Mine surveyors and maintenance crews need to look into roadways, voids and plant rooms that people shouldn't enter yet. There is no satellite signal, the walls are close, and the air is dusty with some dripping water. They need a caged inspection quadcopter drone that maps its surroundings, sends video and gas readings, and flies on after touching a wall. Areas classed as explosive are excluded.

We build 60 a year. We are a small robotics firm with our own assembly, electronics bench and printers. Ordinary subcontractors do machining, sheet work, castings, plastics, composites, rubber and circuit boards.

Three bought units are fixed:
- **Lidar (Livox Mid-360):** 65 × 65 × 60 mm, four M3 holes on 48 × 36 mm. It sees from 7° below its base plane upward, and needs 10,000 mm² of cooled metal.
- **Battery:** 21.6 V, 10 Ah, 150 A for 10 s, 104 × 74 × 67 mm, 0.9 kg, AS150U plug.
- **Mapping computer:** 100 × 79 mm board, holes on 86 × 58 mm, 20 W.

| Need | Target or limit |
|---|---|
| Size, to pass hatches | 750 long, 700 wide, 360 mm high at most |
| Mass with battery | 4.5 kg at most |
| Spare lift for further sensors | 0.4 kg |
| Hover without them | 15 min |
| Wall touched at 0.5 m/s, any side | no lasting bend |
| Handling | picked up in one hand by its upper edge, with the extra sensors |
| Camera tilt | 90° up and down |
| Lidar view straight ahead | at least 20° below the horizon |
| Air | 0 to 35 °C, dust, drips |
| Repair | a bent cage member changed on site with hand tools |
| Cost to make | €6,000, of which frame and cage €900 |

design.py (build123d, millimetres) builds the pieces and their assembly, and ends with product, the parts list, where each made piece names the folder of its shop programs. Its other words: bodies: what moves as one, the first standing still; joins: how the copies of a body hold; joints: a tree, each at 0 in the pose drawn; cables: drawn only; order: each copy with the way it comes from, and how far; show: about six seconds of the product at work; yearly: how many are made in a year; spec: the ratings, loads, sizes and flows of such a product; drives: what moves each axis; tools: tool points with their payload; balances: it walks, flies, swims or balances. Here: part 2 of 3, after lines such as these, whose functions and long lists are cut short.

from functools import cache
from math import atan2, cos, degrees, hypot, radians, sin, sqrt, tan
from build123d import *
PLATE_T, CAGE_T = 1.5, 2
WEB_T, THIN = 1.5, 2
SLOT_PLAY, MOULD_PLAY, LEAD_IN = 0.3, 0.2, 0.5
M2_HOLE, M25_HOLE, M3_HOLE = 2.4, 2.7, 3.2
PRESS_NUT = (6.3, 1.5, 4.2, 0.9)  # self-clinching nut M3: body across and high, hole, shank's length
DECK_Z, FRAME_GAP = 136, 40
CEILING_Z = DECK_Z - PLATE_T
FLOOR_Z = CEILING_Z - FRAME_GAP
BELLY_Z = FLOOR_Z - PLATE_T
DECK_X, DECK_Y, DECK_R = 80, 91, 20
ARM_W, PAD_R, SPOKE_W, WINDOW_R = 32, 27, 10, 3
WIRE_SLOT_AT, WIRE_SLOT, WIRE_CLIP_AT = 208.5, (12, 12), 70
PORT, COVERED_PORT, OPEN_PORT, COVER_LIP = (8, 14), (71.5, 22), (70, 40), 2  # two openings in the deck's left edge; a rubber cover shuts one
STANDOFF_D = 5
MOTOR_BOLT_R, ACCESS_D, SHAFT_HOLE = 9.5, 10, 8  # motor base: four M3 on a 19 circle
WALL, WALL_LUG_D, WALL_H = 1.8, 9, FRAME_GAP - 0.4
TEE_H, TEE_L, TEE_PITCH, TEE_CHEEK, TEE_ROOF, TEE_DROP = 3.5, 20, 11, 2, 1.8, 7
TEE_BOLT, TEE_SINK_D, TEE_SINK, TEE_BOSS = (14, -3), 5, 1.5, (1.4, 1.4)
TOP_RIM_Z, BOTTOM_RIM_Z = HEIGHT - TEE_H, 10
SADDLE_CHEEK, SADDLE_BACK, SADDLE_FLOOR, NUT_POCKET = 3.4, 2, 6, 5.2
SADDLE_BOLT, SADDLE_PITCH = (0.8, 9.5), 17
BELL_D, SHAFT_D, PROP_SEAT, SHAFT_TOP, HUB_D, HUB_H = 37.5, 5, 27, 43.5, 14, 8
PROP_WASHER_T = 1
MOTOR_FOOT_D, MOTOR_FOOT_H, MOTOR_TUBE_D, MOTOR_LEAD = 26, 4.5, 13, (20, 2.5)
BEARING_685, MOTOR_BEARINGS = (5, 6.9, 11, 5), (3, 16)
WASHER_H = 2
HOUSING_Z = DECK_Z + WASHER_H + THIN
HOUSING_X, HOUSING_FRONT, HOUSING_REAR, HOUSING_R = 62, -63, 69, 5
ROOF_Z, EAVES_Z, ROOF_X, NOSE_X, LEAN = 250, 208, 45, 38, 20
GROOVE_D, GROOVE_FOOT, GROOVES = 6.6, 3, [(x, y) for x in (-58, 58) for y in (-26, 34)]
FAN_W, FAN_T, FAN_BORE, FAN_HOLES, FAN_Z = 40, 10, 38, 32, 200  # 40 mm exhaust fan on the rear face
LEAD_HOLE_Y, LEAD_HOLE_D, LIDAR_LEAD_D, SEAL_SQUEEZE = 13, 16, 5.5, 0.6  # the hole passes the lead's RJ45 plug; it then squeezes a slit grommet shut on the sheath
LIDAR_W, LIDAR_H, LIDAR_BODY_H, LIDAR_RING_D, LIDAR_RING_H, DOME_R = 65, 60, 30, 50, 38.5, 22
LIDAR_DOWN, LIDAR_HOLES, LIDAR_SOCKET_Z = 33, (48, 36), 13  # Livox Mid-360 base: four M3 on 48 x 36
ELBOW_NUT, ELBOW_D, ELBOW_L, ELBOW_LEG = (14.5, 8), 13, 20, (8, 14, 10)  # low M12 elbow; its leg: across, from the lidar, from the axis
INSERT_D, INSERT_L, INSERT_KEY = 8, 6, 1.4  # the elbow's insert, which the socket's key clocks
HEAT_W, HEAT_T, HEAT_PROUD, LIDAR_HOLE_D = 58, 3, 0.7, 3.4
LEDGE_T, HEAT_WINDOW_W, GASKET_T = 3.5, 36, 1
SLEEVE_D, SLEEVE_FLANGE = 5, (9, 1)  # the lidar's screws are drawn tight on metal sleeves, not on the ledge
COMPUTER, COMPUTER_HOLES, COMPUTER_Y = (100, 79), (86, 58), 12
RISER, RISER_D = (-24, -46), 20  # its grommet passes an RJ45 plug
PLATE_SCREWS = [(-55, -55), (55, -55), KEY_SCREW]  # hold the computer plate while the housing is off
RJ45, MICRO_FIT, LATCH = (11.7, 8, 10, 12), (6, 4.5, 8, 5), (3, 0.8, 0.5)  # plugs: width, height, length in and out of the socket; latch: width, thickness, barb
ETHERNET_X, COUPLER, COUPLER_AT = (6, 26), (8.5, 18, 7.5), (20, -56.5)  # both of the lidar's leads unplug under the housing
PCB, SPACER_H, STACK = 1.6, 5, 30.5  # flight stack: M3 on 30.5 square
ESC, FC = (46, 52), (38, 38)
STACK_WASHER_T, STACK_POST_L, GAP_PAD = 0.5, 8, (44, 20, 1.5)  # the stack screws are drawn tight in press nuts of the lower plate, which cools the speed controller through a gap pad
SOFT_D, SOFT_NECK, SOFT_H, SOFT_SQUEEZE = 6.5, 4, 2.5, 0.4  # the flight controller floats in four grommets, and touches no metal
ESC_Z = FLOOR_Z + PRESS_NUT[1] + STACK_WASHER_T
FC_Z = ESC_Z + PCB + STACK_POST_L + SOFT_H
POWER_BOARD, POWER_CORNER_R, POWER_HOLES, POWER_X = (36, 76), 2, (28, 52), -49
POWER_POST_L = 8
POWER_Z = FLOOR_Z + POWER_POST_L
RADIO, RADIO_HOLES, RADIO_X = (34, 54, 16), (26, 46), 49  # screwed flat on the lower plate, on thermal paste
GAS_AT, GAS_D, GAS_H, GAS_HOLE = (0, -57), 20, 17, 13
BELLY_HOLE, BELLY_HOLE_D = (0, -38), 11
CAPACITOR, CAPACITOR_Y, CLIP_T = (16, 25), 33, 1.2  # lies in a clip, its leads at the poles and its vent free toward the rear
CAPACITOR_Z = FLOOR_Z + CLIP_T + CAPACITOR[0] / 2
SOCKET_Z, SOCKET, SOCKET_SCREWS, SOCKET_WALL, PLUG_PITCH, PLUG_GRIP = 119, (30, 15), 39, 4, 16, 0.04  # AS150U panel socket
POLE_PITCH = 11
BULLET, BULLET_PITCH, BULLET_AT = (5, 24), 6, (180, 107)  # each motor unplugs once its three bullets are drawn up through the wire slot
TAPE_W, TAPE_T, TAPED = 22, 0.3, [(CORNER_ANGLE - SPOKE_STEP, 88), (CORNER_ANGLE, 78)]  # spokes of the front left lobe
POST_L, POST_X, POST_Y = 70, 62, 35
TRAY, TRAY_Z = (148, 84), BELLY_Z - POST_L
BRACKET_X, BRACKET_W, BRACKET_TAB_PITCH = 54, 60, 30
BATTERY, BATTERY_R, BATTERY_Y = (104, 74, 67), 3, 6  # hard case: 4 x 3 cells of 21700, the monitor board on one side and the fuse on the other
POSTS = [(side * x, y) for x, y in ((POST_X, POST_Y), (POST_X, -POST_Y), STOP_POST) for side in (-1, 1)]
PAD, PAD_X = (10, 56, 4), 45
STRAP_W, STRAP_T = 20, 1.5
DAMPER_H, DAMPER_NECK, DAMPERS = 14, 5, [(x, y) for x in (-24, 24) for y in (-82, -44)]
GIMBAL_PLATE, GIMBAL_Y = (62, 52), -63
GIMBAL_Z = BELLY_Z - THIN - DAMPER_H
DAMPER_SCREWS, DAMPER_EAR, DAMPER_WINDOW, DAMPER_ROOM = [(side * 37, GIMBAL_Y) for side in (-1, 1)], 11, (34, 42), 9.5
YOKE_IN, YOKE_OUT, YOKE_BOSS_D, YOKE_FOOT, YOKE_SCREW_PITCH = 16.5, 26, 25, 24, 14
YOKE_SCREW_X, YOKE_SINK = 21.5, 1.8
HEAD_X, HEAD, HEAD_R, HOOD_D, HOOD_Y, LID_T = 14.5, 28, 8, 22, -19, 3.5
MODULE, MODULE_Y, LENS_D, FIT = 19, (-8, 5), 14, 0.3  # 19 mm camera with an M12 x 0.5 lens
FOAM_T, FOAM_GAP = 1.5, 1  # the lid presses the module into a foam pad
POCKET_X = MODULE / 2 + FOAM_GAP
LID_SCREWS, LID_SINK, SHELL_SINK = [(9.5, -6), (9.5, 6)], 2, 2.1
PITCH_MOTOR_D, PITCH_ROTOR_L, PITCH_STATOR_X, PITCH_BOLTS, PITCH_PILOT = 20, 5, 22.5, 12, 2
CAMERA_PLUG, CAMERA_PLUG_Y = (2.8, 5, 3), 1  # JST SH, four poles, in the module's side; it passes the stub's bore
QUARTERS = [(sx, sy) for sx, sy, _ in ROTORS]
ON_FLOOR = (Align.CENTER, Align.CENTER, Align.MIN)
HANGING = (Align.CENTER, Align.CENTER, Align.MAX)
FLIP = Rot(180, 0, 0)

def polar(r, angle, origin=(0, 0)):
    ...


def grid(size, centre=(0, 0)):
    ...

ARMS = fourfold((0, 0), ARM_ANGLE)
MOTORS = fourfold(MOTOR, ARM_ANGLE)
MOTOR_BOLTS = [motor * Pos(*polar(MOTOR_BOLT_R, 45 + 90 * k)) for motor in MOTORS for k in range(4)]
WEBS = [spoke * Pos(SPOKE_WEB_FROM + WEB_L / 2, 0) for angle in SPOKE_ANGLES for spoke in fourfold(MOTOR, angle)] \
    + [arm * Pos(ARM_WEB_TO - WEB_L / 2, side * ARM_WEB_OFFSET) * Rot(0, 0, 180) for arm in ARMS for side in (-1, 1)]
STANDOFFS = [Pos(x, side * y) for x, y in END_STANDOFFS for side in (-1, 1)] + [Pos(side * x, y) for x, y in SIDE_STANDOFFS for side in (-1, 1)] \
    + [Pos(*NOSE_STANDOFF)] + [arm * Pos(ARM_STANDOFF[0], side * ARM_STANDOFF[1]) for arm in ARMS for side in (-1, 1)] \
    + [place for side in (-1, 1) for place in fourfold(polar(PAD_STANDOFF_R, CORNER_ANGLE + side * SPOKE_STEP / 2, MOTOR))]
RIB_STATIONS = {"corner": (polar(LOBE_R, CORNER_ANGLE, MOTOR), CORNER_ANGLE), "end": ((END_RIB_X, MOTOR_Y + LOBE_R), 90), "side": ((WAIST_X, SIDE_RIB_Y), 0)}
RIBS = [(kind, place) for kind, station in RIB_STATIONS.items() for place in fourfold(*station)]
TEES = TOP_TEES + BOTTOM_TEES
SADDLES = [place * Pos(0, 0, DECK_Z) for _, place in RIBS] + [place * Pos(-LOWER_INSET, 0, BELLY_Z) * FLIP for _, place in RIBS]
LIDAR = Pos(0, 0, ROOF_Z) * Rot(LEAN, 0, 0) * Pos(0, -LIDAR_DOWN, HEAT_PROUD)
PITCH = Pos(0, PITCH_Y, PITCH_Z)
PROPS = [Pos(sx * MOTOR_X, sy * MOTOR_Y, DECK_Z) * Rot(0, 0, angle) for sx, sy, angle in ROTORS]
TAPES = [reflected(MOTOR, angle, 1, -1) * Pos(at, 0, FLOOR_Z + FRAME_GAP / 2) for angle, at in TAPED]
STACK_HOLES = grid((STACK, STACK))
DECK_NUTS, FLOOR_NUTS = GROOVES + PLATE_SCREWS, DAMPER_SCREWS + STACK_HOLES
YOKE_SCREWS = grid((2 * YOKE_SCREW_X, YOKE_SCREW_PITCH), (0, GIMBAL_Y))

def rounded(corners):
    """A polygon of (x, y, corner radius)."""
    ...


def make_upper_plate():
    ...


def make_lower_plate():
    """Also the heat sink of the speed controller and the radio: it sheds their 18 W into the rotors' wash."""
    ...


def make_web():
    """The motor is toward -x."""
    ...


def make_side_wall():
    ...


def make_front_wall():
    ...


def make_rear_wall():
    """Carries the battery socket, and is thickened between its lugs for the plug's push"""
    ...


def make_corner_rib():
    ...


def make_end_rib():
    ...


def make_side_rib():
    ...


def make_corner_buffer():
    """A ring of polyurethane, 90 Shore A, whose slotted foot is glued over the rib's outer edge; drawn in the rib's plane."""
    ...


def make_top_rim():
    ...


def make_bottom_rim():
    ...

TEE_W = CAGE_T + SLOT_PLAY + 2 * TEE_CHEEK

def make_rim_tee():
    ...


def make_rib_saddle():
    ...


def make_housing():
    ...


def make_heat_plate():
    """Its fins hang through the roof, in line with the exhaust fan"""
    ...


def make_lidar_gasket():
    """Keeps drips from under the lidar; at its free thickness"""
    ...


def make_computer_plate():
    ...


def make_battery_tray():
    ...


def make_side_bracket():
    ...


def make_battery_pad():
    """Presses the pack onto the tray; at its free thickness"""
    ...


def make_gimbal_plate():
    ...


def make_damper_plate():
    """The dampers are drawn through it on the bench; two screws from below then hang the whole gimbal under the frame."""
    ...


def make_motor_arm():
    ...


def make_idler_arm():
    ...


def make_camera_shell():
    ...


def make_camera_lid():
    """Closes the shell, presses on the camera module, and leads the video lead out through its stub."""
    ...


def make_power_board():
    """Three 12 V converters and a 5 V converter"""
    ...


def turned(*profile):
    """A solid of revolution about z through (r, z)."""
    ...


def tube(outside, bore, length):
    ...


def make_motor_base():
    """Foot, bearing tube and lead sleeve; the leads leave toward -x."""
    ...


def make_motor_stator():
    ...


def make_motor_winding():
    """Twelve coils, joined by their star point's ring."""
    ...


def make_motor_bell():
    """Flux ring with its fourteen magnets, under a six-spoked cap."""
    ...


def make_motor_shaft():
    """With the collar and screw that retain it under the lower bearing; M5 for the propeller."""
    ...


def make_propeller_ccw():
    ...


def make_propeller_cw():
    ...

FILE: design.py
def make_lidar_body():
    half, fins = LIDAR_W / 2, 9
    flank = [(half, 0, 0), (half, LIDAR_BODY_H - 13, 10), (half - 10, LIDAR_BODY_H, 10)]
    profile = rounded(flank + [(-x, z, r) for x, z, r in flank[::-1]])
    with BuildPart() as grooves:
        with BuildSketch(Plane.XY.offset(4)):
            with GridLocations(LIDAR_W, 6.4, 2, fins):
                SlotOverall(LIDAR_W * 0.62, 3.8)
        extrude(amount=LIDAR_BODY_H)
        Box(LIDAR_W - 9, LIDAR_W, LIDAR_BODY_H - 14, align=ON_FLOOR, mode=Mode.SUBTRACT)
        Cylinder(LIDAR_RING_D / 2 + 1, LIDAR_H, align=ON_FLOOR, mode=Mode.SUBTRACT)
    with BuildPart() as body:
        with BuildSketch(Plane.XZ):
            add(profile)
        extrude(amount=half, both=True)
        ends = body.faces().sort_by(Axis.Y)
        fillet([e for face in (ends[0], ends[-1]) for e in face.edges() if e.center().Z > 1], 2.5)
        add(grooves.part, mode=Mode.SUBTRACT)
        Cylinder(LIDAR_RING_D / 2, LIDAR_RING_H, align=ON_FLOOR)
        chamfer(body.faces().sort_by(Axis.Z)[-1].edges(), 1)
        with Locations(Plane.XZ.offset(-half)), Locations((0, LIDAR_SOCKET_Z)):  # M12 socket
            Cylinder(6, ELBOW_NUT[1], align=HANGING)
        with BuildSketch(Plane.XZ.offset(-half - ELBOW_NUT[1])), Locations((0, LIDAR_SOCKET_Z)):
            Circle(INSERT_D / 2 + 0.05)
            with Locations((0, -INSERT_D / 2)):
                Circle(INSERT_KEY / 2 - 0.05, mode=Mode.SUBTRACT)
        extrude(amount=INSERT_L + 0.5, mode=Mode.SUBTRACT)
        with Locations((0, 0, LIDAR_RING_H)):
            CounterBoreHole(4, DOME_R - 3, 10, 22)
        with GridLocations(*LIDAR_HOLES, 2, 2):
            Hole(1.5, 5)
    return body.part


def make_lidar_dome():
    with BuildPart() as dome:
        with Locations((0, 0, LIDAR_H - DOME_R)):
            Sphere(DOME_R)
            Sphere(DOME_R - 1.5, mode=Mode.SUBTRACT)
        split(bisect_by=Plane.XY.offset(LIDAR_RING_H))
    return dome.part


def make_lidar_scanner():
    """Rotor and mirror under the dome"""
    rotor = turned((0, LIDAR_RING_H - 21.9), (3.95, LIDAR_RING_H - 21.9), (3.95, LIDAR_RING_H - 9.9), (15, LIDAR_RING_H - 9.9), (15, LIDAR_RING_H - 2),
                   (10, LIDAR_RING_H - 2), (10, LIDAR_RING_H + 14), (0, LIDAR_RING_H + 14))
    with BuildPart() as scanner:
        add(rotor)
        split(bisect_by=Plane((0, 0, LIDAR_RING_H + 7), z_dir=(0.6, 0, 1)), keep=Keep.BOTTOM)
    return scanner.part


def make_lidar_plug():
    """The elbow's coupling nut, drawn along its socket's axis z."""
    across, long = ELBOW_NUT
    with BuildPart() as ring:
        Cylinder(across / 2, long, align=ON_FLOOR)
        chamfer(ring.edges().filter_by(GeomType.CIRCLE), LEAD_IN)
        Hole(6)
    return ring.part


def make_lidar_elbow():
    """The moulded body behind the nut; the lead leaves toward +y."""
    with BuildPart() as elbow:
        with Locations((0, 0, ELBOW_NUT[1])):
            Cylinder(ELBOW_D / 2, ELBOW_L - ELBOW_NUT[1], align=ON_FLOOR)
        fillet(elbow.edges().sort_by(Axis.Z)[-1], 1.5)
        with Locations(Plane.XZ), Locations((0, ELBOW_LEG[1])):
            Cylinder(ELBOW_LEG[0] / 2, ELBOW_LEG[2], align=HANGING)
        with BuildSketch(Plane.XY.offset(ELBOW_NUT[1])):
            Circle(INSERT_D / 2)
            with Locations((0, INSERT_D / 2)):
                Circle(INSERT_KEY / 2, mode=Mode.SUBTRACT)
        extrude(amount=-INSERT_L)
    return elbow.part


AHEAD, BEHIND = (Align.CENTER, Align.MIN, Align.CENTER), (Align.CENTER, Align.MAX, Align.CENTER)


def latching_plug(width, height, inside, outside):
    """Goes in along +y, its socket's mouth at y = 0; the latch is a tongue with a barb."""
    with BuildPart() as plug:
        with Locations((0, inside, 0)):
            Box(width, inside + outside, height, align=BEHIND)
        chamfer(plug.faces().sort_by(Axis.Y)[-1].edges(), LEAD_IN)
        with Locations((0, inside - 1.5, height / 2)):
            Box(LATCH[0] + 1, inside + 2, LATCH[1] + 1, align=(Align.CENTER, Align.MAX, Align.MAX), mode=Mode.SUBTRACT)
            Box(LATCH[0], inside + 1, LATCH[1], align=(Align.CENTER, Align.MAX, Align.MAX))
        with BuildSketch(Plane.YZ):
            Polygon((1, height / 2), (3, height / 2), (1, height / 2 + LATCH[2]), align=None)
        extrude(amount=LATCH[0] / 2, both=True)
    return plug.part


def plug_room(width, height, inside, _):
    """The hollow of a latching plug's socket."""
    with BuildPart() as room:
        Box(width + 0.2, inside, height + 0.2, align=AHEAD)
        with Locations((0, 0.95, height / 2)):
            Box(LATCH[0] + 0.4, 2.5, 2 * LATCH[2] + 0.2, align=AHEAD)
    return room.part


def make_ethernet_plug():
    return latching_plug(*RJ45)


def make_lidar_power_plug():
    return latching_plug(*MICRO_FIT)


def make_lidar_power_socket():
    room = plug_room(*MICRO_FIT)
    with BuildPart() as socket:
        Box(*COUPLER, align=AHEAD)
        add(room, mode=Mode.SUBTRACT)
    return socket.part


def make_phase_plug():
    """A bullet in its socket, both sleeved; one solid"""
    r, long = BULLET[0] / 2, BULLET[1]
    return turned((0, 0), (r - 0.7, 0), (r, 3), (r, 14), (r - 0.3, 14), (r - 0.3, 14.5), (r, 14.5), (r, long - 3), (r - 0.7, long), (0, long))


def populated(size, holes, hole, parts):
    """A bought board with its larger parts as blocks of (x, y, length, width, height); negative heights hang under it."""
    with BuildPart() as board:
        with BuildSketch():
            RectangleRounded(*size, 2)
            if holes:
                with GridLocations(*holes, 2, 2):
                    Circle(hole / 2, mode=Mode.SUBTRACT)
        extrude(amount=PCB)
        for length, width, height in sorted({part[2:] for part in parts}):
            with Locations([(*part[:2], PCB if height > 0 else 0) for part in parts if part[2:] == (length, width, height)]):
                Box(length, width, abs(height), align=ON_FLOOR if height > 0 else HANGING)
    return board.part


PHASE_PADS = (11.5, 15.5, 19.5)


def make_speed_controller():
    transistors = [(x, y, 5, 5, h) for x in (-19, -13, -7, 7, 13, 19) for y in (-6, 0, 6) for h in (1, -1)]
    pads = [(sx * x, sy * (ESC[1] / 2 - 2), 2.8, 4, 2.4) for x in PHASE_PADS for sx, sy in QUARTERS]
    poles = [(side * POLE_PITCH / 2, ESC[1] / 2 - 3, 6, 6, 5) for side in (-1, 1)]
    return populated(ESC, (STACK, STACK), M3_HOLE, transistors + pads + poles + [(0, 3 - ESC[1] / 2, 10, 5, 3), (0, 14, 6, 3, 1)])


def make_flight_controller():
    edge = FC[0] / 2 - 2.5
    return populated(FC, (STACK, STACK), SOFT_NECK, [(0, 0, 12, 12, 1.4), (0, 10, 4, 4, 1), (0, -edge, 20, 5, 4), (-edge, 0, 5, 18, 4), (edge, 0, 5, 18, 4), (0, edge, 9, 5, 3.2)])


def make_stack_damper():
    """A silicone grommet with a flange on each side of the board, at its free height; z = 0 under the board."""
    bore, neck, r = 1.55, SOFT_NECK / 2, SOFT_D / 2
    return turned((bore, -SOFT_H), (r, -SOFT_H), (r, 0), (neck, 0), (neck, PCB), (r, PCB), (r, PCB + SOFT_H), (bore, PCB + SOFT_H))


def make_gap_pad():
    """At its free thickness."""
    with BuildPart() as pad:
        Box(*GAP_PAD, align=ON_FLOOR)
    return pad.part


PORT_H = PCB + 6


def make_computer():
    edge, room = COMPUTER[1] / 2, plug_room(*RJ45)
    sockets = [(x, 6 - edge, length, 12, height) for x, length, height in ((-30, 9, 10), (-14, 12, 6), *[(x, 16, 13) for x in ETHERNET_X])]
    board = populated(COMPUTER, COMPUTER_HOLES, M25_HOLE, sockets + [(0, 10, 70, 45, 8), (0, 0, 60, 22, -3)])
    with BuildPart() as computer:
        add(board)
        with Locations([(x, -edge, PORT_H) for x in ETHERNET_X]):
            add(room, mode=Mode.SUBTRACT)
    return computer.part


def make_computer_cooler():
    with BuildPart() as cooler:
        Box(60, 42, 3, align=ON_FLOOR)
        with GridLocations(4.2, 0, 15, 1):
            Box(1.2, 42, 15, align=ON_FLOOR)
    return cooler.part


def make_fan():
    """A 40 x 10 axial fan; frame and impeller are one solid"""
    with BuildPart() as fan:
        with BuildSketch():
            RectangleRounded(FAN_W, FAN_W, 3)
            Circle(FAN_BORE / 2, mode=Mode.SUBTRACT)
            with GridLocations(FAN_HOLES, FAN_HOLES, 2, 2):
                Circle(M3_HOLE / 2, mode=Mode.SUBTRACT)
            Circle(8)
        extrude(amount=FAN_T)
        with Locations((0, 0, FAN_T / 2)), PolarLocations(13.3, 7):
            Box(12, 7, 0.8, rotation=(35, 0, 0))
    return fan.part


def make_radio():
    with BuildPart() as radio:
        with BuildSketch():
            RectangleRounded(*RADIO[:2], 2)
        extrude(amount=RADIO[2])
        with Locations((0, 0, RADIO[2])), GridLocations(4, 0, 7, 1):
            Box(2, RADIO[1], 3, align=HANGING, mode=Mode.SUBTRACT)
        with GridLocations(*RADIO_HOLES, 2, 2):
            Hole(1.25, 6)
    return radio.part


def make_antenna():
    with BuildPart() as antenna:
        Box(TAPE_W - 4, 0.6, FRAME_GAP - 4, align=(Align.CENTER, Align.MIN, Align.CENTER))
    return antenna.part


def band(width, height, thickness, length):
    """A closed band about x that lies on a rectangle."""
    with BuildPart() as loop:
        with BuildSketch(Plane.YZ):
            RectangleRounded(width + 2 * thickness, height + 2 * thickness, thickness)
            Rectangle(width, height, mode=Mode.SUBTRACT)
        extrude(amount=length / 2, both=True)
    return loop.part


def make_gas_sensor():
    with BuildPart() as sensor:
        Cylinder(GAS_D / 2, GAS_H, align=ON_FLOOR)
        Hole(GAS_HOLE / 2 - 1, 1)
    return sensor.part


def make_capacitor():
    with BuildPart() as can:
        Cylinder(CAPACITOR[0] / 2, CAPACITOR[1], align=ON_FLOOR)
        fillet(can.edges().filter_by(GeomType.CIRCLE), 0.8)
    return can.part


def make_capacitor_clip():
    """About the can's axis, y."""
    r, length = CAPACITOR[0] / 2, 12
    with BuildPart() as clip:
        with BuildSketch(Plane.XZ):
            Circle(r + CLIP_T / 1.5)
            with Locations((0, -r)):
                Rectangle(length, CLIP_T, align=(Align.CENTER, Align.MAX))
            Circle(r, mode=Mode.SUBTRACT)
            with Locations((0, 3)):
                Rectangle(4 * r, r, align=(Align.CENTER, Align.MIN), mode=Mode.SUBTRACT)
        extrude(amount=length / 2, both=True)
    return clip.part


def make_battery_socket():
    """Its flange lies inside the wall at y = 0."""
    with BuildPart() as socket:
        with BuildSketch(Plane.XZ.offset(-4)):
            RectangleRounded(*SOCKET, 2)
        extrude(amount=20)
        with BuildSketch(Plane.XZ):
            RectangleRounded(SOCKET_SCREWS + 8, SOCKET[1] + 4, 3)
            with GridLocations(SOCKET_SCREWS, 0, 2, 1):
                Circle(1.5, mode=Mode.SUBTRACT)
        extrude(amount=4.5)
        with BuildSketch(Plane.XZ.offset(-4)):
            RectangleRounded(SOCKET[0] - 2, SOCKET[1] - 2, 1.5)
        extrude(amount=10, mode=Mode.SUBTRACT)
    return socket.part


def make_battery_plug():
    with BuildPart() as plug:
        with BuildSketch(Plane.XZ.offset(-4)):
            RectangleRounded(SOCKET[0] - 2 + PLUG_GRIP, SOCKET[1] - 2 + PLUG_GRIP, 1.5)
        extrude(amount=10)
        with BuildSketch(Plane.XZ.offset(-4)):
            RectangleRounded(*SOCKET, 2)
        extrude(amount=-16)
    return plug.part


def make_battery():
    """Its rounded edges lead it in; the charger's balance socket (JST XH, seven poles) lies in its back."""
    with BuildPart() as pack:
        Box(*BATTERY, align=ON_FLOOR)
        fillet(pack.edges(), BATTERY_R)
        with Locations((-BATTERY[0] / 2 + 6, BATTERY[1] / 2, 12)):
            Box(5, 6, 18, align=BEHIND, mode=Mode.SUBTRACT)
    return pack.part


def make_battery_strap():
    """Two tails, each with an eye that stays on a rear post, are pressed together across the pack's back; one solid"""
    r, back, corner = STANDOFF_D / 2, BATTERY_Y + BATTERY[1] / 2, BATTERY[0] / 2 - BATTERY_R + 1
    inside = [(-POST_X, POST_Y + r), (-corner, back), (corner, back), (POST_X, POST_Y + r)]
    with BuildPart() as strap:
        with BuildSketch():
            Polygon(*inside, *[(x, y + STRAP_T) for x, y in inside[::-1]], align=None)
            with Locations(POSTS[:2]):
                Circle(r + STRAP_T)
                Circle(r, mode=Mode.SUBTRACT)
        extrude(amount=STRAP_W / 2, both=True)
    return strap.part


def make_damper():
    """A hollow silicone ball with a neck for each plate; z = 0 on the gimbal plate."""
    neck, top = DAMPER_NECK / 2, DAMPER_H + THIN
    with BuildPart() as damper:
        with BuildSketch(Plane.XZ):
            with BuildLine():
                Polyline((4, 0), (neck, 0), (neck, -THIN), (4, -THIN), (neck, -THIN - 2), (1.2, -THIN - 2), (1.2, top + 2), (neck, top + 2), (4, top),
                         (neck, top), (neck, DAMPER_H), (4, DAMPER_H))
                ThreePointArc((4, DAMPER_H), (6, DAMPER_H / 2), (4, 0))
            make_face()
        revolve(axis=Axis.Z)
    return damper.part


def grommet(hole, sheet, bore=None, lip=1.5):
    r, inside = hole / 2, (bore or hole - 2 * lip) / 2
    return turned((inside, -lip), (r + lip, -lip), (r + lip, 0), (r, 0), (r, sheet), (r + lip, sheet), (r + lip, sheet + lip), (inside, sheet + lip))


def make_lidar_sleeve():
    """z = 0 under the ledge"""
    (flange, thick), bore = SLEEVE_FLANGE, M3_HOLE / 2
    return turned((bore, -thick), (flange / 2, -thick), (flange / 2, 0), (SLEEVE_D / 2, 0), (SLEEVE_D / 2, LEDGE_T), (bore, LEDGE_T))


def make_port_cover():
    """z = 0 on the deck."""
    with BuildPart() as cover:
        with BuildSketch():
            RectangleRounded(PORT[0] + 2 * COVER_LIP, PORT[1] + 2 * COVER_LIP, 1)
        extrude(amount=COVER_LIP)
        chamfer(cover.edges().group_by(Axis.Z)[-1], LEAD_IN)
        with BuildSketch():
            RectangleRounded(*PORT, 1.5)
        extrude(amount=-PLATE_T)
        with BuildSketch(Plane.XY.offset(-PLATE_T)):  # the bead that holds it
            RectangleRounded(PORT[0] + 1, PORT[1] + 1, 2)
        extrude(amount=-1)
    return cover.part


def make_wire_grommet():
    """Lines the phase wires' slot; z = 0 under the upper plate"""
    lip, liner = 0.8, 0.7
    with BuildPart() as edge:
        with BuildSketch(Plane.XY.offset(-lip), Plane.XY.offset(PLATE_T)):
            RectangleRounded(WIRE_SLOT[0] + 2, WIRE_SLOT[1] + 2, 3)
        extrude(amount=lip)
        with BuildSketch():
            RectangleRounded(*WIRE_SLOT, 2)
        extrude(amount=PLATE_T)
        with BuildSketch():
            RectangleRounded(WIRE_SLOT[0] - 2 * liner, WIRE_SLOT[1] - 2 * liner, 2 - liner)
        extrude(amount=2 * PLATE_T, both=True, mode=Mode.SUBTRACT)
    return edge.part


PHASE_D, PHASE_PITCH, PHASE_Z = 2.8, 2.9, ESC_Z + PCB + 1.4


def make_wire_clip():
    """Takes the phase wires' weight off their solder pads; they are pressed in through its slit"""
    with BuildPart() as clip:
        Box(12, 12, 1.5, align=ON_FLOOR)
        Box(4, 12, PHASE_Z - FLOOR_Z + PHASE_D, align=ON_FLOOR)
        with Locations((0, 0, PHASE_Z - FLOOR_Z)):
            Box(4, 3 * PHASE_PITCH, PHASE_PITCH, mode=Mode.SUBTRACT)
            Box(4, PHASE_D - 0.4, PHASE_D, align=ON_FLOOR, mode=Mode.SUBTRACT)
    return clip.part


def make_pitch_stator():
    """With the angle sensor; z = 0 on the motor arm's wall."""
    foot = PITCH_STATOR_X - HEAD_X - PITCH_ROTOR_L - 0.2
    with BuildPart() as stator:
        Cylinder(PITCH_MOTOR_D / 2, foot, align=ON_FLOOR)
        Cylinder(3, foot + 3, align=ON_FLOOR)
        with PolarLocations(PITCH_BOLTS / 2, 3, 90):
            Hole(1)
    return stator.part


def make_pitch_rotor():
    """z = 0 on the camera shell."""
    with BuildPart() as rotor:
        Cylinder(PITCH_MOTOR_D / 2, PITCH_ROTOR_L, align=ON_FLOOR)
        with Locations((0, 0, PITCH_ROTOR_L)):
            Hole(3.03, 2.85)
        with GridLocations(0, PITCH_BOLTS, 1, 2):
            Hole(1, 4.2)
    return rotor.part


def make_camera_module():
    with BuildPart() as module:
        with Locations((0, sum(MODULE_Y) / 2, 0)):
            Box(MODULE, MODULE_Y[1] - MODULE_Y[0], MODULE)
        with Locations(Plane.XZ.offset(-MODULE_Y[0])):
            Hole(6, 6)
        with Locations(Plane.YZ.offset(-MODULE / 2)), Locations((CAMERA_PLUG_Y, 0)):
            Box(*CAMERA_PLUG, align=ON_FLOOR, mode=Mode.SUBTRACT)
    return module.part


def make_camera_plug():
    """z = 0 at its socket's mouth."""
    with BuildPart() as plug:
        Box(CAMERA_PLUG[0] + PLUG_GRIP, CAMERA_PLUG[1] + PLUG_GRIP, 2 * CAMERA_PLUG[2])
    return plug.part


def make_camera_foam():
    """At its free thickness; z = 0 on the pocket's floor."""
    with BuildPart() as foam:
        Box(MODULE_Y[1] - MODULE_Y[0] - 1, MODULE - 1, FOAM_T, align=HANGING)
    return foam.part


def make_camera_lens():
    """z = 0 on the module's face."""
    barrel = MODULE_Y[0] - HOOD_Y - 2.5
    with BuildPart() as lens:
        with BuildSketch(Plane.XZ):
            with BuildLine():
                Polyline((0, barrel + 1.8), (0, -5), (6, -5), (6, 0), (LENS_D / 2, 0), (LENS_D / 2, barrel), (5.8, barrel))
                RadiusArc((5.8, barrel), (0, barrel + 1.8), -10.3)
            make_face()
        revolve(axis=Axis.Z)
    return lens.part


GIMBAL_DRIVER = (24, 20)


def make_gimbal_driver():
    return populated(GIMBAL_DRIVER, None, 0, [(-4, 0, 7, 7, 1), (4, 0, 4, 4, 1), (7, -7.5, 8, 4, 3.5), (0, 7.5, 12, 4, 3.5)])


# ---------------------------------------------------------------- standard parts

HEADS = {"ISO7380": {2.5: (4.7, 1.4, 1.5), 3: (5.7, 1.65, 2)}, "ISO4762": {2: (3.8, 2, 1.5), 3: (5.5, 3, 2.5)},
         "ISO7045": {2: (4, 1.6, 0)}, "TAPPING": {2.2: (4.2, 1.8, 0)}}  # head across and high, key
NUTS = {2.5: (5, 2, 2.75), 3: (5.5, 2.4, 4), 5: (8, 4.7, 6.2)}  # across flats, height, height with a nylon ring


@cache
def screw(standard, d, length):
    across, high, key = HEADS[standard][d]
    crown = {"ISO7380": (0.25, 0.55), "ISO4762": (0.9, 0.92)}.get(standard, (0.55, 0.66))
    tip = [(0, -length), (0.2, -length), (d / 2, 1.76 - length)] if standard == "TAPPING" else [(0, -length), (0.38 * d, -length), (d / 2, 0.12 * d - length)]
    blank = turned(*tip, (d / 2, 0), (across / 2, 0), (across / 2, crown[0] * high), (crown[1] * across / 2, high), (0, high))
    with BuildPart() as part:
        add(blank)
        with BuildSketch(Plane.XY.offset(high)):
            if key:
                RegularPolygon(key / 2, 6, major_radius=False)
            else:
                Rectangle(2, 0.5)
                Rectangle(0.5, 2)
        extrude(amount=-0.55 * high, mode=Mode.SUBTRACT)
    return part.part


@cache
def nut(d):
    flats, high, ring = NUTS[d]
    with BuildPart() as part:
        with BuildSketch():
            RegularPolygon(flats / 2, 6, major_radius=False, rotation=30)
        extrude(amount=high)
        Cylinder(0.46 * flats, ring, align=ON_FLOOR)
        Hole(d / 2)
    return part.part


def make_press_nut():
    across, high, hole, long = PRESS_NUT
    return turned((1.5, -long), (hole / 2, -long), (hole / 2, 0), (across / 2, 0), (across / 2, high), (1.5, high))


def bearing_rings(size):
    bore, split_d, outside, width = size
    return tube(split_d, bore, width), tube(outside, split_d + 0.1, width)


def at_height(z, places):
    return [Pos(0, 0, z) * (p if isinstance(p, Location) else Pos(*p)) for p in places]


UPRIGHT = Rot(90, 0, 0)  # stands a flat piece up, its y becoming z
ALONG_X, AGAINST_X = Plane.YZ.location, Plane.YZ.location * Rot(0, 180, 0)
MOTOR_SEATS = at_height(DECK_Z, MOTORS)
MOTOR_BEARING_SEATS = [seat * Pos(0, 0, z) for seat in MOTOR_SEATS for z in MOTOR_BEARINGS]
TEE_SCREWS = [tee * Pos(0, side * TEE_PITCH / 2, TEE_H - TEE_SINK) for tee in TEES for side in (-1, 1)]
TEE_BOLTS = [tee * Pos(TEE_BOLT[0], -TEE_W / 2, TEE_BOLT[1]) * UPRIGHT for tee in TEES]
SADDLE_SCREWS = [saddle * Pos(0, side * SADDLE_PITCH / 2, -PLATE_T) * FLIP for saddle in SADDLES for side in (-1, 1)]
SADDLE_BOLTS = [saddle * Pos(SADDLE_BOLT[0], -SADDLE_CHEEK, SADDLE_BOLT[1]) * UPRIGHT for saddle in SADDLES]
POWER_SEATS, COMPUTER_SEATS = grid(POWER_HOLES, (POWER_X, 0)), grid(COMPUTER_HOLES, (0, COMPUTER_Y))
COMPUTER_Z = HOUSING_Z + SPACER_H
SOCKET_AT = Pos(0, DECK_Y - 0.2 - SOCKET_WALL, SOCKET_Z)
FAN_AT = Pos(0, HOUSING_REAR - WALL, FAN_Z) * UPRIGHT
FAN_SEATS = [FAN_AT * Pos(*hole) for hole in grid((FAN_HOLES, FAN_HOLES))]
LIDAR_PLUG = LIDAR * Pos(0, LIDAR_W / 2, LIDAR_SOCKET_Z) * Rot(-90, 0, 0)
LIDAR_SEATS = [LIDAR * place for place in at_height(-HEAT_T - LEDGE_T, grid(LIDAR_HOLES))]
PORT_Y, PORT_Z = COMPUTER_Y - COMPUTER[1] / 2, COMPUTER_Z + PORT_H
COUPLER_MOUTH = Pos(*COUPLER_AT, HOUSING_Z + COUPLER[2] / 2) * Rot(0, 0, 90)
BULLETS = [[arm * Pos(BULLET_AT[0], sx * sy * (1 - k) * BULLET_PITCH, BULLET_AT[1]) * Rot(0, 45, 0) for k in range(3)] for arm, (sx, sy) in zip(ARMS, QUARTERS)]
DRIVER_AT = (-2, GIMBAL_Y + 2, GIMBAL_Z)

if __name__ == "__main__":
    web, tee, saddle, side_wall, bracket, damper = make_web(), make_rim_tee(), make_rib_saddle(), make_side_wall(), make_side_bracket(), make_damper()
    ribs = {"corner": make_corner_rib(), "end": make_end_rib(), "side": make_side_rib()}
    base, stator, winding, bell, shaft = make_motor_base(), make_motor_stator(), make_motor_winding(), make_motor_bell(), make_motor_shaft()
    ccw, cw = make_propeller_ccw(), make_propeller_cw()
    inner_685, outer_685 = bearing_rings(BEARING_685)
    standoff, post, spacer, stack_post, washer = tube(STANDOFF_D, 3, FRAME_GAP), tube(STANDOFF_D, 3, POST_L), tube(5, M25_HOLE, SPACER_H), tube(STANDOFF_D, 3, STACK_POST_L), tube(8, M3_HOLE, WASHER_H)
    press_nut, antenna, fan, wire_grommet, wire_clip = make_press_nut(), make_antenna(), make_fan(), make_wire_grommet(), make_wire_clip()
    power_post, prop_washer, stack_washer = tube(5, 2.5, POWER_POST_L), tube(10, 5.3, PROP_WASHER_T), tube(7, M3_HOLE, STACK_WASHER_T)
    tape, pad, sleeve = band(SPOKE_W, FRAME_GAP + 2 * PLATE_T, TAPE_T, TAPE_W), make_battery_pad(), make_lidar_sleeve()
    stack_damper, bullet, ethernet = make_stack_damper(), make_phase_plug(), make_ethernet_plug()
    m3_6, m3_8, m25_12, tapping = screw("ISO7380", 3, 6), screw("ISO7380", 3, 8), screw("ISO7380", 2.5, 12), screw("TAPPING", 2.2, 8)
    rib_seat, buffer = UPRIGHT * Pos(0, 0, -CAGE_T / 2), make_corner_buffer()
    assembly = Compound(children=[
        Pos(0, 0, BELLY_Z) * make_lower_plate(),  # Lower plate-1
        Pos(0, 0, CEILING_Z) * make_upper_plate(),  # Upper plate-1
        *[place * UPRIGHT * Pos(0, 0, -WEB_T / 2) * web for place in at_height(FLOOR_Z + FRAME_GAP / 2, WEBS)],  # Web
        *[place * standoff for place in at_height(FLOOR_Z, STANDOFFS)],  # Standoff
        *[place * FLIP * m3_6 for place in at_height(BELLY_Z, STANDOFFS)],  # Lower frame screw
        *[place * m3_6 for place in at_height(DECK_Z, STANDOFFS)],  # Upper frame screw
        Pos(*COVERED_PORT, DECK_Z) * make_port_cover(),  # Port cover-1
        Pos(0, 0, FLOOR_Z) * make_front_wall(),  # Front wall-1
        Pos(0, 0, FLOOR_Z) * make_rear_wall(),  # Rear wall-1
        *[Pos(0, 0, FLOOR_Z) * Rot(0, 0, turn) * side_wall for turn in (0, 180)],  # Side wall
        *[place * rib_seat * ribs[kind] for kind, place in RIBS if kind == "corner"],  # Corner rib
        *[place * rib_seat * ribs[kind] for kind, place in RIBS if kind == "end"],  # End rib
        *[place * rib_seat * ribs[kind] for kind, place in RIBS if kind == "side"],  # Side rib
        *[place * rib_seat * buffer for kind, place in RIBS if kind == "corner"],  # Corner buffer
        Pos(0, 0, TOP_RIM_Z - CAGE_T) * make_top_rim(),  # Top rim-1
        Pos(0, 0, BOTTOM_RIM_Z - CAGE_T) * make_bottom_rim(),  # Bottom rim-1
        *[place * tee for place in TEES],  # Rim tee
        *[place * screw("ISO7380", 2.5, 10) for place in TEE_SCREWS],  # Rim screw
        *[place * Pos(0, 0, TEE_SINK - TEE_H - CAGE_T) * FLIP * nut(2.5) for place in TEE_SCREWS],  # Rim nut
        *[place * m25_12 for place in TEE_BOLTS],  # Tee bolt
        *[place * Pos(0, 0, -TEE_W) * FLIP * nut(2.5) for place in TEE_BOLTS],  # Tee nut
        *[place * saddle for place in SADDLES],  # Rib saddle
        *[place * tapping for place in SADDLE_SCREWS],  # Saddle screw
        *[place * m25_12 for place in SADDLE_BOLTS],  # Saddle bolt
        *[place * Pos(0, 0, -2 * SADDLE_CHEEK) * FLIP * nut(2.5) for place in SADDLE_BOLTS],  # Saddle nut
        *[seat * base for seat in MOTOR_SEATS],  # Motor base
        *[seat * stator for seat in MOTOR_SEATS],  # Motor stator
        *[seat * winding for seat in MOTOR_SEATS],  # Motor winding
        *[seat * outer_685 for seat in MOTOR_BEARING_SEATS],  # Motor bearing outer ring
        *[seat * inner_685 for seat in MOTOR_BEARING_SEATS],  # Motor bearing inner ring
        *[place * bell for place in PROPS],  # Motor bell
        *[place * shaft for place in PROPS],  # Motor shaft
        *[place * FLIP * screw("ISO7380", 3, 5) for place in at_height(CEILING_Z, MOTOR_BOLTS)],  # Motor screw
        *[place * bullet for three in BULLETS for place in three],  # Phase plug
        *[place * Pos(0, 0, PROP_SEAT) * ccw for place in PROPS[0::2]],  # Propeller CCW
        *[place * Pos(0, 0, PROP_SEAT) * cw for place in PROPS[1::2]],  # Propeller CW
        *[place * Pos(0, 0, PROP_SEAT + HUB_H) * prop_washer for place in PROPS],  # Propeller washer
        *[place * Pos(0, 0, PROP_SEAT + HUB_H + PROP_WASHER_T) * nut(5) for place in PROPS],  # Propeller nut
        Location() * make_housing(),  # Housing-1
        Pos(0, 0, HOUSING_Z - THIN) * make_computer_plate(),  # Computer plate-1
        *[place * washer for place in at_height(DECK_Z, DECK_NUTS)],  # Housing washer
        *[place * screw("ISO4762", 3, 10) for place in at_height(HOUSING_Z + GROOVE_FOOT, GROOVES)],  # Housing screw
        *[place * screw("ISO4762", 3, 8) for place in at_height(HOUSING_Z, PLATE_SCREWS)],  # Plate screw
        *[place * FLIP * press_nut for place in at_height(CEILING_Z, DECK_NUTS)],  # Press nut
        *[place * press_nut for place in at_height(FLOOR_Z, FLOOR_NUTS)],  # Press nut
        LIDAR * Pos(0, 0, -HEAT_PROUD) * make_lidar_gasket(),  # Lidar gasket-1
        LIDAR * Pos(0, 0, -HEAT_T) * make_heat_plate(),  # Heat plate-1
        LIDAR * make_lidar_body(),  # Lidar body-1
        LIDAR * make_lidar_dome(),  # Lidar dome-1
        LIDAR * make_lidar_scanner(),  # Lidar scanner-1
        LIDAR_PLUG * make_lidar_plug(),  # Lidar plug-1
        LIDAR_PLUG * make_lidar_elbow(),  # Lidar elbow-1
        *[seat * sleeve for seat in LIDAR_SEATS],  # Lidar sleeve
        *[seat * Pos(0, 0, -SLEEVE_FLANGE[1]) * FLIP * screw("ISO7380", 3, 12) for seat in LIDAR_SEATS],  # Lidar screw
        COUPLER_MOUTH * make_lidar_power_socket(),  # Lidar power socket-1
        COUPLER_MOUTH * make_lidar_power_plug(),  # Lidar power plug-1
        *[Pos(x, PORT_Y, PORT_Z) * ethernet for x in ETHERNET_X],  # Ethernet plug
        Pos(0, COMPUTER_Y, COMPUTER_Z) * make_computer(),  # Computer-1
        Pos(0, COMPUTER_Y + 10, COMPUTER_Z + PCB + 8) * make_computer_cooler(),  # Computer cooler-1
        Pos(0, COMPUTER_Y + 10, COMPUTER_Z + PCB + 23) * fan,  # Computer fan-1
        *[place * spacer for place in at_height(HOUSING_Z, COMPUTER_SEATS)],  # Board spacer
        *[place * FLIP * screw("ISO7380", 2.5, 14) for place in at_height(HOUSING_Z - THIN, COMPUTER_SEATS)],  # Board screw
        *[place * nut(2.5) for place in at_height(COMPUTER_Z + PCB, COMPUTER_SEATS)],  # Board nut
        FAN_AT * fan,  # Exhaust fan-1
        *[seat * Pos(0, 0, -WALL) * FLIP * screw("ISO7380", 2.5, 16) for seat in FAN_SEATS],  # Fan screw
        *[seat * Pos(0, 0, FAN_T) * nut(2.5) for seat in FAN_SEATS],  # Fan nut
        *[place * power_post for place in at_height(FLOOR_Z, POWER_SEATS)],  # Power post
        *[place * screw("ISO7380", 2.5, 5) for place in at_height(POWER_Z + PCB, POWER_SEATS)],  # Power board screw
        *[place * FLIP * screw("ISO7380", 2.5, 5) for place in at_height(BELLY_Z, POWER_SEATS)],  # Power post screw
        Pos(POWER_X, 0, POWER_Z) * make_power_board(),  # Power board-1
        Pos(0, 0, ESC_Z) * make_speed_controller(),  # Speed controller-1
        Pos(0, 0, FC_Z) * make_flight_controller(),  # Flight controller-1
        Pos(0, 0, FLOOR_Z) * make_gap_pad(),  # Gap pad-1
        *[place * FLIP * screw("ISO7380", 3, 25) for place in at_height(BELLY_Z, STACK_HOLES)],  # Stack screw

        *[place * stack_washer for place in at_height(FLOOR_Z + PRESS_NUT[1], STACK_HOLES)],  # Stack washer
        *[place * stack_post for place in at_height(ESC_Z + PCB, STACK_HOLES)],  # Stack post
        *[place * stack_damper for place in at_height(FC_Z, STACK_HOLES)],  # Stack damper
        *[place * nut(3) for place in at_height(FC_Z + PCB + SOFT_H - SOFT_SQUEEZE, STACK_HOLES)],  # Stack nut
        Pos(0, CAPACITOR_Y + CAPACITOR[1], CAPACITOR_Z) * UPRIGHT * make_capacitor(),  # Capacitor-1
        Pos(0, CAPACITOR_Y + CAPACITOR[1] / 2, CAPACITOR_Z) * make_capacitor_clip(),  # Capacitor clip-1
        Pos(RADIO_X, 0, FLOOR_Z) * make_radio(),  # Radio-1
        *[place * FLIP * screw("ISO7380", 2.5, 6) for place in at_height(BELLY_Z, grid(RADIO_HOLES, (RADIO_X, 0)))],  # Radio screw
        *[place * Pos(0, WEB_T / 2, 0) * antenna for place in TAPES],  # Antenna
        *[place * tape for place in TAPES],  # Antenna tape
        Pos(*GAS_AT, FLOOR_Z) * make_gas_sensor(),  # Gas sensor-1
        Pos(*RISER, HOUSING_Z - THIN) * grommet(RISER_D, THIN),  # Riser grommet-1
        Pos(0, LEAD_HOLE_Y, ROOF_Z) * FLIP * grommet(LEAD_HOLE_D + 2 * SEAL_SQUEEZE, WALL / cos(radians(LEAN)), LIDAR_LEAD_D),  # Roof grommet-1
        *[arm * Pos(WIRE_SLOT_AT, 0, CEILING_Z) * wire_grommet for arm in ARMS],  # Wire grommet
        *[arm * Pos(WIRE_CLIP_AT, 0, FLOOR_Z) * wire_clip for arm in ARMS],  # Wire clip
        Pos(*BELLY_HOLE, BELLY_Z) * grommet(BELLY_HOLE_D, PLATE_T),  # Belly grommet-1
        SOCKET_AT * make_battery_socket(),  # Battery socket-1
        *[SOCKET_AT * Pos(side * SOCKET_SCREWS / 2, SOCKET_WALL, 0) * Rot(-90, 0, 0) * m3_8 for side in (-1, 1)],  # Socket screw
        SOCKET_AT * make_battery_plug(),  # Battery plug-1
        Pos(0, 0, TRAY_Z - THIN) * make_battery_tray(),  # Battery tray-1
        *[Pos(side * BRACKET_X - THIN / 2, 0, TRAY_Z + POST_L / 2) * ALONG_X * bracket for side in (-1, 1)],  # Side bracket
        *[place * post for place in at_height(TRAY_Z, POSTS)],  # Tray post
        *[place * m3_6 for place in at_height(FLOOR_Z, POSTS)],  # Post screw
        *[place * FLIP * m3_8 for place in at_height(TRAY_Z - THIN, POSTS)],  # Tray screw
        *[Pos(side * PAD_X, BATTERY_Y, BELLY_Z - PAD[2]) * pad for side in (-1, 1)],  # Battery pad
        Pos(0, BATTERY_Y, TRAY_Z) * make_battery(),  # Battery-1
        Pos(0, 0, TRAY_Z + BATTERY[2] / 2) * make_battery_strap(),  # Battery strap-1
        Pos(0, 0, BELLY_Z - THIN) * make_damper_plate(),  # Damper plate-1
        *[place * FLIP * m3_6 for place in at_height(BELLY_Z - THIN, DAMPER_SCREWS)],  # Damper plate screw
        Pos(0, 0, GIMBAL_Z - THIN) * make_gimbal_plate(),  # Gimbal plate-1
        *[place * damper for place in at_height(GIMBAL_Z, DAMPERS)],  # Gimbal damper
        Pos(*DRIVER_AT) * make_gimbal_driver(),  # Gimbal driver-1
        PITCH * make_motor_arm(),  # Motor arm-1
        PITCH * make_idler_arm(),  # Idler arm-1
        *[place * tapping for place in at_height(GIMBAL_Z, YOKE_SCREWS)],  # Yoke screw
        PITCH * Pos(PITCH_STATOR_X, 0, 0) * AGAINST_X * make_pitch_stator(),  # Pitch stator-1
        PITCH * Pos(HEAD_X, 0, 0) * ALONG_X * make_pitch_rotor(),  # Pitch rotor-1
        *[PITCH * Pos(YOKE_OUT - YOKE_SINK, *polar(PITCH_BOLTS / 2, 90 + 120 * k)) * ALONG_X * screw("ISO7045", 2, 4) for k in range(3)],  # Stator screw
        *[PITCH * Pos(POCKET_X + SHELL_SINK, 0, side * PITCH_BOLTS / 2) * AGAINST_X * screw("ISO4762", 2, 5) for side in (-1, 1)],  # Rotor screw
        PITCH * make_camera_shell(),  # Camera shell-1
        PITCH * make_camera_lid(),  # Camera lid-1
        *[PITCH * Pos(LID_SINK - HEAD_X, y, z) * AGAINST_X * screw("TAPPING", 2.2, 6.5) for y, z in LID_SCREWS],  # Lid screw
        PITCH * Pos(POCKET_X, sum(MODULE_Y) / 2, 0) * ALONG_X * make_camera_foam(),  # Camera foam-1
        PITCH * make_camera_module(),  # Camera module-1
        PITCH * Pos(0, MODULE_Y[0], 0) * UPRIGHT * make_camera_lens(),  # Camera lens-1
        PITCH * Pos(-MODULE / 2, CAMERA_PLUG_Y, 0) * ALONG_X * make_camera_plug(),  # Camera plug-1
    ])


# ---------------------------------------------------------------- product

def made(folder, material, finish):
    return {"folder": folder, "material": material, "finish": finish}


def laminate(folder):
    return made(folder, "phenolic laminate", "#2a2b2c plastic")


def anodised(folder):
    return made(folder, "aluminium 7075-T6", "#2a2b2c anodised")


def bought(name, finish, material, grams, **more):
    return {"bought": name, "finish": finish, "material": material, "grams": grams, **more}


def standard(name, finish="blackened steel"):
    return {"bought": name, "finish": finish}


def tapped(d, pitch, start, end, places=((0, 0),)):
    return [{"male": False, "d": d, "pitch": pitch, "from": [x, y, start], "to": [x, y, end]} for x, y in places]


MOTOR_UNIT = "brushless outrunner motor 3110, 900 rpm/V, 25 V 45 A, with sealed bearings and coated windings"
LIDAR_UNIT = "Livox Mid-360 lidar with scanner motor, 12 V 6.5 W"
COMPUTER_UNIT = "Jetson Orin NX computer on carrier 100 x 79, with cooler and fan, 12 V 20 W"
PITCH_UNIT = "gimbal motor 20 x 8 with magnetic encoder, 12 V 3 W"
ELBOW_UNIT = "M12 low-profile elbow plug, 12 pins, moulded on the lidar's lead"
ALU, BLACK = "aluminium 6061-T6", "#1b1c1d plastic"

# Screws in metal threads without a locknut take medium threadlocker
PIECES = {
    "Lower plate": anodised("lower_plate"), "Upper plate": anodised("upper_plate"), "Web": laminate("web"),
    "Corner rib": anodised("corner_rib"), "End rib": anodised("end_rib"), "Side rib": anodised("side_rib"),
    "Top rim": anodised("top_rim"), "Bottom rim": anodised("bottom_rim"), "Computer plate": laminate("computer_plate"),
    "Battery tray": laminate("battery_tray"), "Side bracket": laminate("side_bracket"), "Gimbal plate": laminate("gimbal_plate"), "Damper plate": laminate("damper_plate"),
    "Rim tee": made("rim_tee", "PA6-GF30", "#343536 plastic"), "Rib saddle": made("rib_saddle", "PA6-GF30", "#2c2d2e plastic"),
    "Corner buffer": made("corner_buffer", "rubber", "black rubber"),
    "Housing": made("housing", "ASA", "#2f3031 paint"),
    "Front wall": made("front_wall", "ASA", "#242726 plastic"), "Rear wall": made("rear_wall", "ASA", "#242726 plastic"), "Side wall": made("side_wall", "ASA", "#242726 plastic"),
    "Motor arm": made("motor_arm", "ASA", BLACK), "Idler arm": made("idler_arm", "ASA", BLACK),
    "Camera shell": made("camera_shell", "ASA", BLACK), "Camera lid": made("camera_lid", "resin", BLACK),
    "Heat plate": made("heat_plate", "aluminium 6063-T6", "aluminium"),
    "Battery pad": made("battery_pad", "foam", "black rubber"), "Lidar gasket": made("lidar_gasket", "foam", "black rubber"),
    "Power board": made("power_board", "FR4", "green plastic"),
    "Motor base": bought(MOTOR_UNIT, "#151516 paint", ALU, 8, threads=tapped(3, 0.5, 0, MOTOR_FOOT_H, [polar(MOTOR_BOLT_R, 45 + 90 * k) for k in range(4)])),
    "Motor stator": bought(MOTOR_UNIT, "steel", "electrical steel M270-35A", 22),
    "Motor winding": bought(MOTOR_UNIT, "copper", "copper", 17),
    "Motor bell": bought(MOTOR_UNIT, "#151516 paint", ALU, 28),
    "Motor shaft": bought(MOTOR_UNIT, "steel", "steel C45", 6, threads=[{"male": True, "d": 5, "pitch": 0.8, "from": [0, 0, SHAFT_TOP], "to": [0, 0, PROP_SEAT + 3]}]),
    "Motor bearing outer ring": bought(MOTOR_UNIT, "steel", "bearing steel 100Cr6", 1.3),
    "Motor bearing inner ring": bought(MOTOR_UNIT, "steel", "bearing steel 100Cr6", 0.6),
    "Propeller CCW": bought("three-blade propeller 10 x 5, anticlockwise, 5 bore", "#3c3e3f plastic", "PA6-GF30", 17),
    "Propeller CW": bought("three-blade propeller 10 x 5, clockwise, 5 bore", "#3c3e3f plastic", "PA6-GF30", 17),
    "Lidar body": bought(LIDAR_UNIT, "aluminium", "aluminium A380", 225, threads=tapped(3, 0.5, 0, 5, grid(LIDAR_HOLES))
                         + [{"male": True, "d": 12, "pitch": 1, "from": [0, LIDAR_W / 2 + 8, LIDAR_SOCKET_Z], "to": [0, LIDAR_W / 2, LIDAR_SOCKET_Z]}]),
    "Lidar dome": bought(LIDAR_UNIT, "#0c3533 paint", "PC", 10),
    "Lidar scanner": bought(LIDAR_UNIT, "chrome", ALU, 30),
    "Lidar plug": bought(ELBOW_UNIT, "nickel", "brass C360", 3.4, threads=tapped(12, 1, 0, ELBOW_NUT[1])),
    "Lidar elbow": bought(ELBOW_UNIT, BLACK, "PVC", 4),
    "Lidar sleeve": bought("flanged compression limiter M3 x 3.5", "aluminium", ALU, 0.3),
    "Lidar power socket": bought("Micro-Fit inline socket, 2 poles, 5 A", BLACK, "PA6", 1.2),
    "Lidar power plug": bought("Micro-Fit latching plug, 2 poles, 5 A", BLACK, "PA6", 0.6),
    "Ethernet plug": bought("RJ45 latching plug", "#c9ccd0 plastic", "PC", 1.5),
    "Phase plug": bought("3.5 mm bullet connector, plug and socket, sleeved, 60 A", BLACK, "brass C360", 1.6),
    "Camera plug": bought("JST SH plug, 4 poles", "white plastic", "PA6", 0.1),
    "Computer": bought(COMPUTER_UNIT, "#17452b plastic", "FR4", 125),
    "Computer cooler": bought(COMPUTER_UNIT, "#151516 paint", ALU, 45),
    "Computer fan": bought(COMPUTER_UNIT, BLACK, "PBT-GF30", 14),
    "Speed controller": bought("four-in-one speed controller 6S 60 A with current shunt, coated against damp, 30.5 stack", BLACK, "FR4", 24),
    "Flight controller": bought("flight controller H743 with two IMUs and barometer, 5 V 2 W, coated against damp, 30.5 stack", "#1c3f78 plastic", "FR4", 11),
    "Capacitor": bought("low-ESR capacitor 1000 uF 50 V, 16 x 25", BLACK, ALU, 8),
    "Capacitor clip": bought("self-adhesive snap clip for 16 diameter", BLACK, "PA6", 0.6),
    "Gap pad": bought("insulating thermal gap pad 6 W/mK, 44 x 20 x 1.5", "#8d96a3 plastic", "silicone", 3.5),
    "Radio": bought("2.4 GHz video, telemetry and control radio, 12 V 6 W", "#3a3d42 paint", ALU, 55, threads=tapped(2.5, 0.45, 0, 6, grid(RADIO_HOLES))),
    "Antenna": bought("self-adhesive flat antenna 2.4 GHz", BLACK, "PET", 1),
    "Antenna tape": bought("acetate cloth tape, 22 wide", "#1e2623 plastic", "fabric", 1),
    "Gas sensor": bought("methane and carbon monoxide sensor 20 x 17 with serial output, 5 V 0.3 W", "stainless steel", "stainless steel 304", 18),
    "Battery": bought("lithium-ion battery 6S2P 21700, 21.6 V 10 Ah, 120 A lasting and 150 A for 10 s, in a hard case with fuse, charge protection board and thermistor", "#17181a plastic", "PVC", 900),
    "Battery strap": bought("hook-and-loop strap 20 x 130, two tails with sewn eyes", BLACK, "fabric", 4),
    "Battery socket": bought("AS150U panel socket with four signal pins and two brass M3 nuts, 150 A", BLACK, "PA6", 18,
                             threads=[{"male": False, "d": 3, "pitch": 0.5, "from": [side * SOCKET_SCREWS / 2, 0, 0], "to": [side * SOCKET_SCREWS / 2, -4.5, 0]} for side in (-1, 1)]),
    "Battery plug": bought("AS150U anti-spark plug with four signal pins, 150 A", BLACK, "PA6", 15),
    "Gimbal damper": bought("silicone ball damper 12 x 14", "black rubber", "silicone", 1.2),
    "Gimbal driver": bought("motor driver board for one gimbal axis, with IMU, 12 V 1.5 A", "#17452b plastic", "FR4", 4),
    "Pitch stator": bought(PITCH_UNIT, "#151516 paint", ALU, 7, threads=tapped(2, 0.4, 0, 2.8, [polar(PITCH_BOLTS / 2, 90 + 120 * k) for k in range(3)])),
    "Pitch rotor": bought(PITCH_UNIT, "#151516 paint", ALU, 7, threads=tapped(2, 0.4, 0, 4.2, [(0, side * PITCH_BOLTS / 2) for side in (-1, 1)])),
    "Camera module": bought("HD camera module 19 x 19, 5 V 1.5 W", BLACK, ALU, 7,
                            threads=[{"male": False, "d": 12, "pitch": 0.5, "from": [0, MODULE_Y[0], 0], "to": [0, MODULE_Y[0] + 6, 0]}]),
    "Camera lens": bought("M12 x 0.5 wide-angle lens", "#6d7672 paint", "glass", 5, threads=[{"male": True, "d": 12, "pitch": 0.5, "from": [0, 0, 0], "to": [0, 0, -5]}]),
    "Camera foam": bought("self-adhesive foam pad 12 x 18 x 1.5", "black rubber", "foam", 0.1),
    "Riser grommet": bought("rubber grommet for a 20 hole", "black rubber", "rubber", 1),
    "Roof grommet": bought("slit sealing grommet for a 16 hole and a 5.5 to 6 cable", "black rubber", "rubber", 1.4),
    "Port cover": bought("rubber blanking plug for an 8 x 14 opening", "#3f4042 plastic", "rubber", 0.8),
    "Wire grommet": bought("rubber edge grommet for a 12 x 12 slot", "black rubber", "rubber", 0.3),
    "Wire clip": bought("self-adhesive push-in cable clip 12 x 12", BLACK, "PA6", 0.7),
    "Exhaust fan": bought("axial fan 40 x 40 x 10, 12 V 0.8 W, 2.5 l/s", BLACK, "PBT-GF30", 14),
    "Belly grommet": bought("rubber grommet for an 11 hole", "black rubber", "rubber", 0.6),
    "Standoff": bought("round aluminium standoff M3 x 40", "#3a3b39 paint", ALU, 1.7, threads=tapped(3, 0.5, 0, 9) + tapped(3, 0.5, FRAME_GAP, FRAME_GAP - 9)),
    "Tray post": bought("round aluminium standoff M3 x 70", "#262727 paint", ALU, 3.2, threads=tapped(3, 0.5, 0, 9) + tapped(3, 0.5, POST_L, POST_L - 9)),
    "Power post": bought("aluminium standoff M2.5 x 8", "aluminium", ALU, 0.3, threads=tapped(2.5, 0.45, 0, POWER_POST_L)),
    "Board spacer": bought("nylon spacer 2.7 x 5 x 5", BLACK, "PA6", 0.1),
    "Stack damper": bought("silicone anti-vibration grommet M3, for a 4 hole", "#b02a22 plastic", "silicone", 0.2),
    "Stack post": bought("aluminium standoff M3 x 8", "aluminium", ALU, 0.3, threads=tapped(3, 0.5, 0, STACK_POST_L)),
    "Housing washer": bought("nylon spacer 3.2 x 8 x 2", BLACK, "PA6", 0.1),
    "Lower frame screw": standard("ISO7380 M3x6"), "Upper frame screw": standard("ISO7380 M3x6", "steel"),
    "Post screw": standard("ISO7380 M3x6"), "Tray screw": standard("ISO7380 M3x8"), "Damper plate screw": standard("ISO7380 M3x6"),
    "Rim screw": standard("ISO7380 M2.5x10", "zinc steel"), "Tee bolt": standard("ISO7380 M2.5x12"), "Saddle bolt": standard("ISO7380 M2.5x12"),
    "Rim nut": standard("ISO10511 M2.5"), "Tee nut": standard("ISO10511 M2.5"), "Saddle nut": standard("ISO10511 M2.5"), "Board nut": standard("ISO10511 M2.5"),
    "Saddle screw": standard("TAPPING 2.2x8"), "Yoke screw": standard("TAPPING 2.2x8"), "Lid screw": standard("TAPPING 2.2x6.5"),
    "Motor screw": standard("ISO7380 M3x5"), "Socket screw": standard("ISO7380 M3x8"), "Lidar screw": standard("ISO7380 M3x12"),
    "Housing screw": standard("ISO4762 M3x10"), "Plate screw": standard("ISO4762 M3x8"),
    "Press nut": standard("CLINCH M3", "zinc steel"), "Stack washer": standard("ISO7089 M3", "zinc steel"),
    "Board screw": standard("ISO7380 M2.5x14"), "Radio screw": standard("ISO7380 M2.5x6"),
    "Stack screw": standard("ISO7380 M3x25"), "Stack nut": standard("ISO10511 M3", "zinc steel"), "Propeller nut": standard("ISO7040 M5"),
    "Propeller washer": standard("ISO7089 M5"), "Fan screw": standard("ISO7380 M2.5x16"), "Fan nut": standard("ISO10511 M2.5"),
    "Power board screw": standard("ISO7380 M2.5x5"), "Power post screw": standard("ISO7380 M2.5x5"),
    "Stator screw": standard("ISO7045 M2x4"), "Rotor screw": standard("ISO4762 M2x5"),
}


def copies(piece, count, first=1):
    return [f"{piece}-{k}" for k in range(first, first + count)]


def xyz(vector):
    return [round(v, 3) for v in vector]


def way_of(place, local):
    return xyz((place * Pos(*local)).position - place.position)


UP, DOWN, LEFT, RIGHT, BACK, FORWARD = [0, 0, 1], [0, 0, -1], [1, 0, 0], [-1, 0, 0], [0, 1, 0], [0, -1, 0]
LIDAR_UP, LIDAR_UNDER = way_of(LIDAR, UP), way_of(LIDAR, DOWN)
RIB_NAMES = [name for kind in RIB_STATIONS for name in copies(f"{kind.capitalize()} rib", 4)]
STANDOFF_COUNT, RIB_COUNT, POST_COUNT, DECK_NUT_COUNT = len(STANDOFFS), len(RIBS), len(POSTS), len(DECK_NUTS)


def put(names, way, travel):
    return {"put": [names] if isinstance(names, str) else names, "from": way, "travel": travel}


def put_each_way(piece, places, *moves):
    """One step for all the copies that come by the same way; the moves lead from each copy's place outward."""
    ways = {}
    for name, place in zip(copies(piece, len(places)), places):
        ways.setdefault(tuple(tuple(way_of(place, move)) for move in moves), []).append(name)
    return [{"put": names, "path": [list(move) for move in path]} for path, names in ways.items()]


def group(name, first, steps, way, travel):
    return [{"group": name, "steps": [{"put": first}, *steps]}, put(f"@{name}", way, travel)]


def motor_rotor(k):
    return [f"Motor bell-{k}", f"Motor shaft-{k}", *copies("Motor bearing inner ring", 2, 2 * k - 1)]


def motor_stator(k):
    return [f"Motor base-{k}", f"Motor stator-{k}", f"Motor winding-{k}", *copies("Motor bearing outer ring", 2, 2 * k - 1)]


def rim_steps(name, first, way):
    """A rim gets its tees, screws and nuts on the bench. One tee goes onto the first rib's end, while a jig holds the rim level."""
    steps = [put(copies("Rim tee", RIB_COUNT, first + 1), UP, 15), put(copies("Rim screw", 2 * RIB_COUNT, 2 * first + 1), UP, 15),
             put(copies("Rim nut", 2 * RIB_COUNT, 2 * first + 1), DOWN, 10)]
    return [{"group": name.lower(), "steps": [{"put": [f"{name}-1"]}, *steps]},
            {"put": [f"@{name.lower()}"], "path": [way_of(RIBS[0][1], (-TEE_L, 0, 0)), [30 * v for v in way]]}]


def rib_step(k):
    """A rib slides into its two saddles and its two tees from outside."""
    return put(RIB_NAMES[k], way_of(RIBS[k][1], LEFT), 260)


ORDER = [
    {"put": ["Lower plate-1"]},
    put(copies("Press nut", len(FLOOR_NUTS), DECK_NUT_COUNT + 1), UP, 10),
    put(copies("Rib saddle", RIB_COUNT, RIB_COUNT + 1), DOWN, 20), put(copies("Saddle screw", 2 * RIB_COUNT, 2 * RIB_COUNT + 1), UP, 15),
    put(copies("Web", len(WEBS)), UP, 50),
    put(copies("Tray post", POST_COUNT), DOWN, 20), put(copies("Post screw", POST_COUNT), UP, 15),
    put("Belly grommet-1", UP, 15),
    put(copies("Stack screw", 4), DOWN, 30), put(copies("Stack washer", 4), UP, 30), put("Gap pad-1", UP, 30), put("Speed controller-1", UP, 30), put(copies("Stack post", 4), UP, 30),
    *group("flight controller", ["Flight controller-1"], [put(copies("Stack damper", 4), UP, 15)], UP, 30), put(copies("Stack nut", 4), UP, 15),
    *group("power", ["Power board-1"], [put(copies("Power post", 4), DOWN, 15), put(copies("Power board screw", 4), UP, 15)], UP, 30),
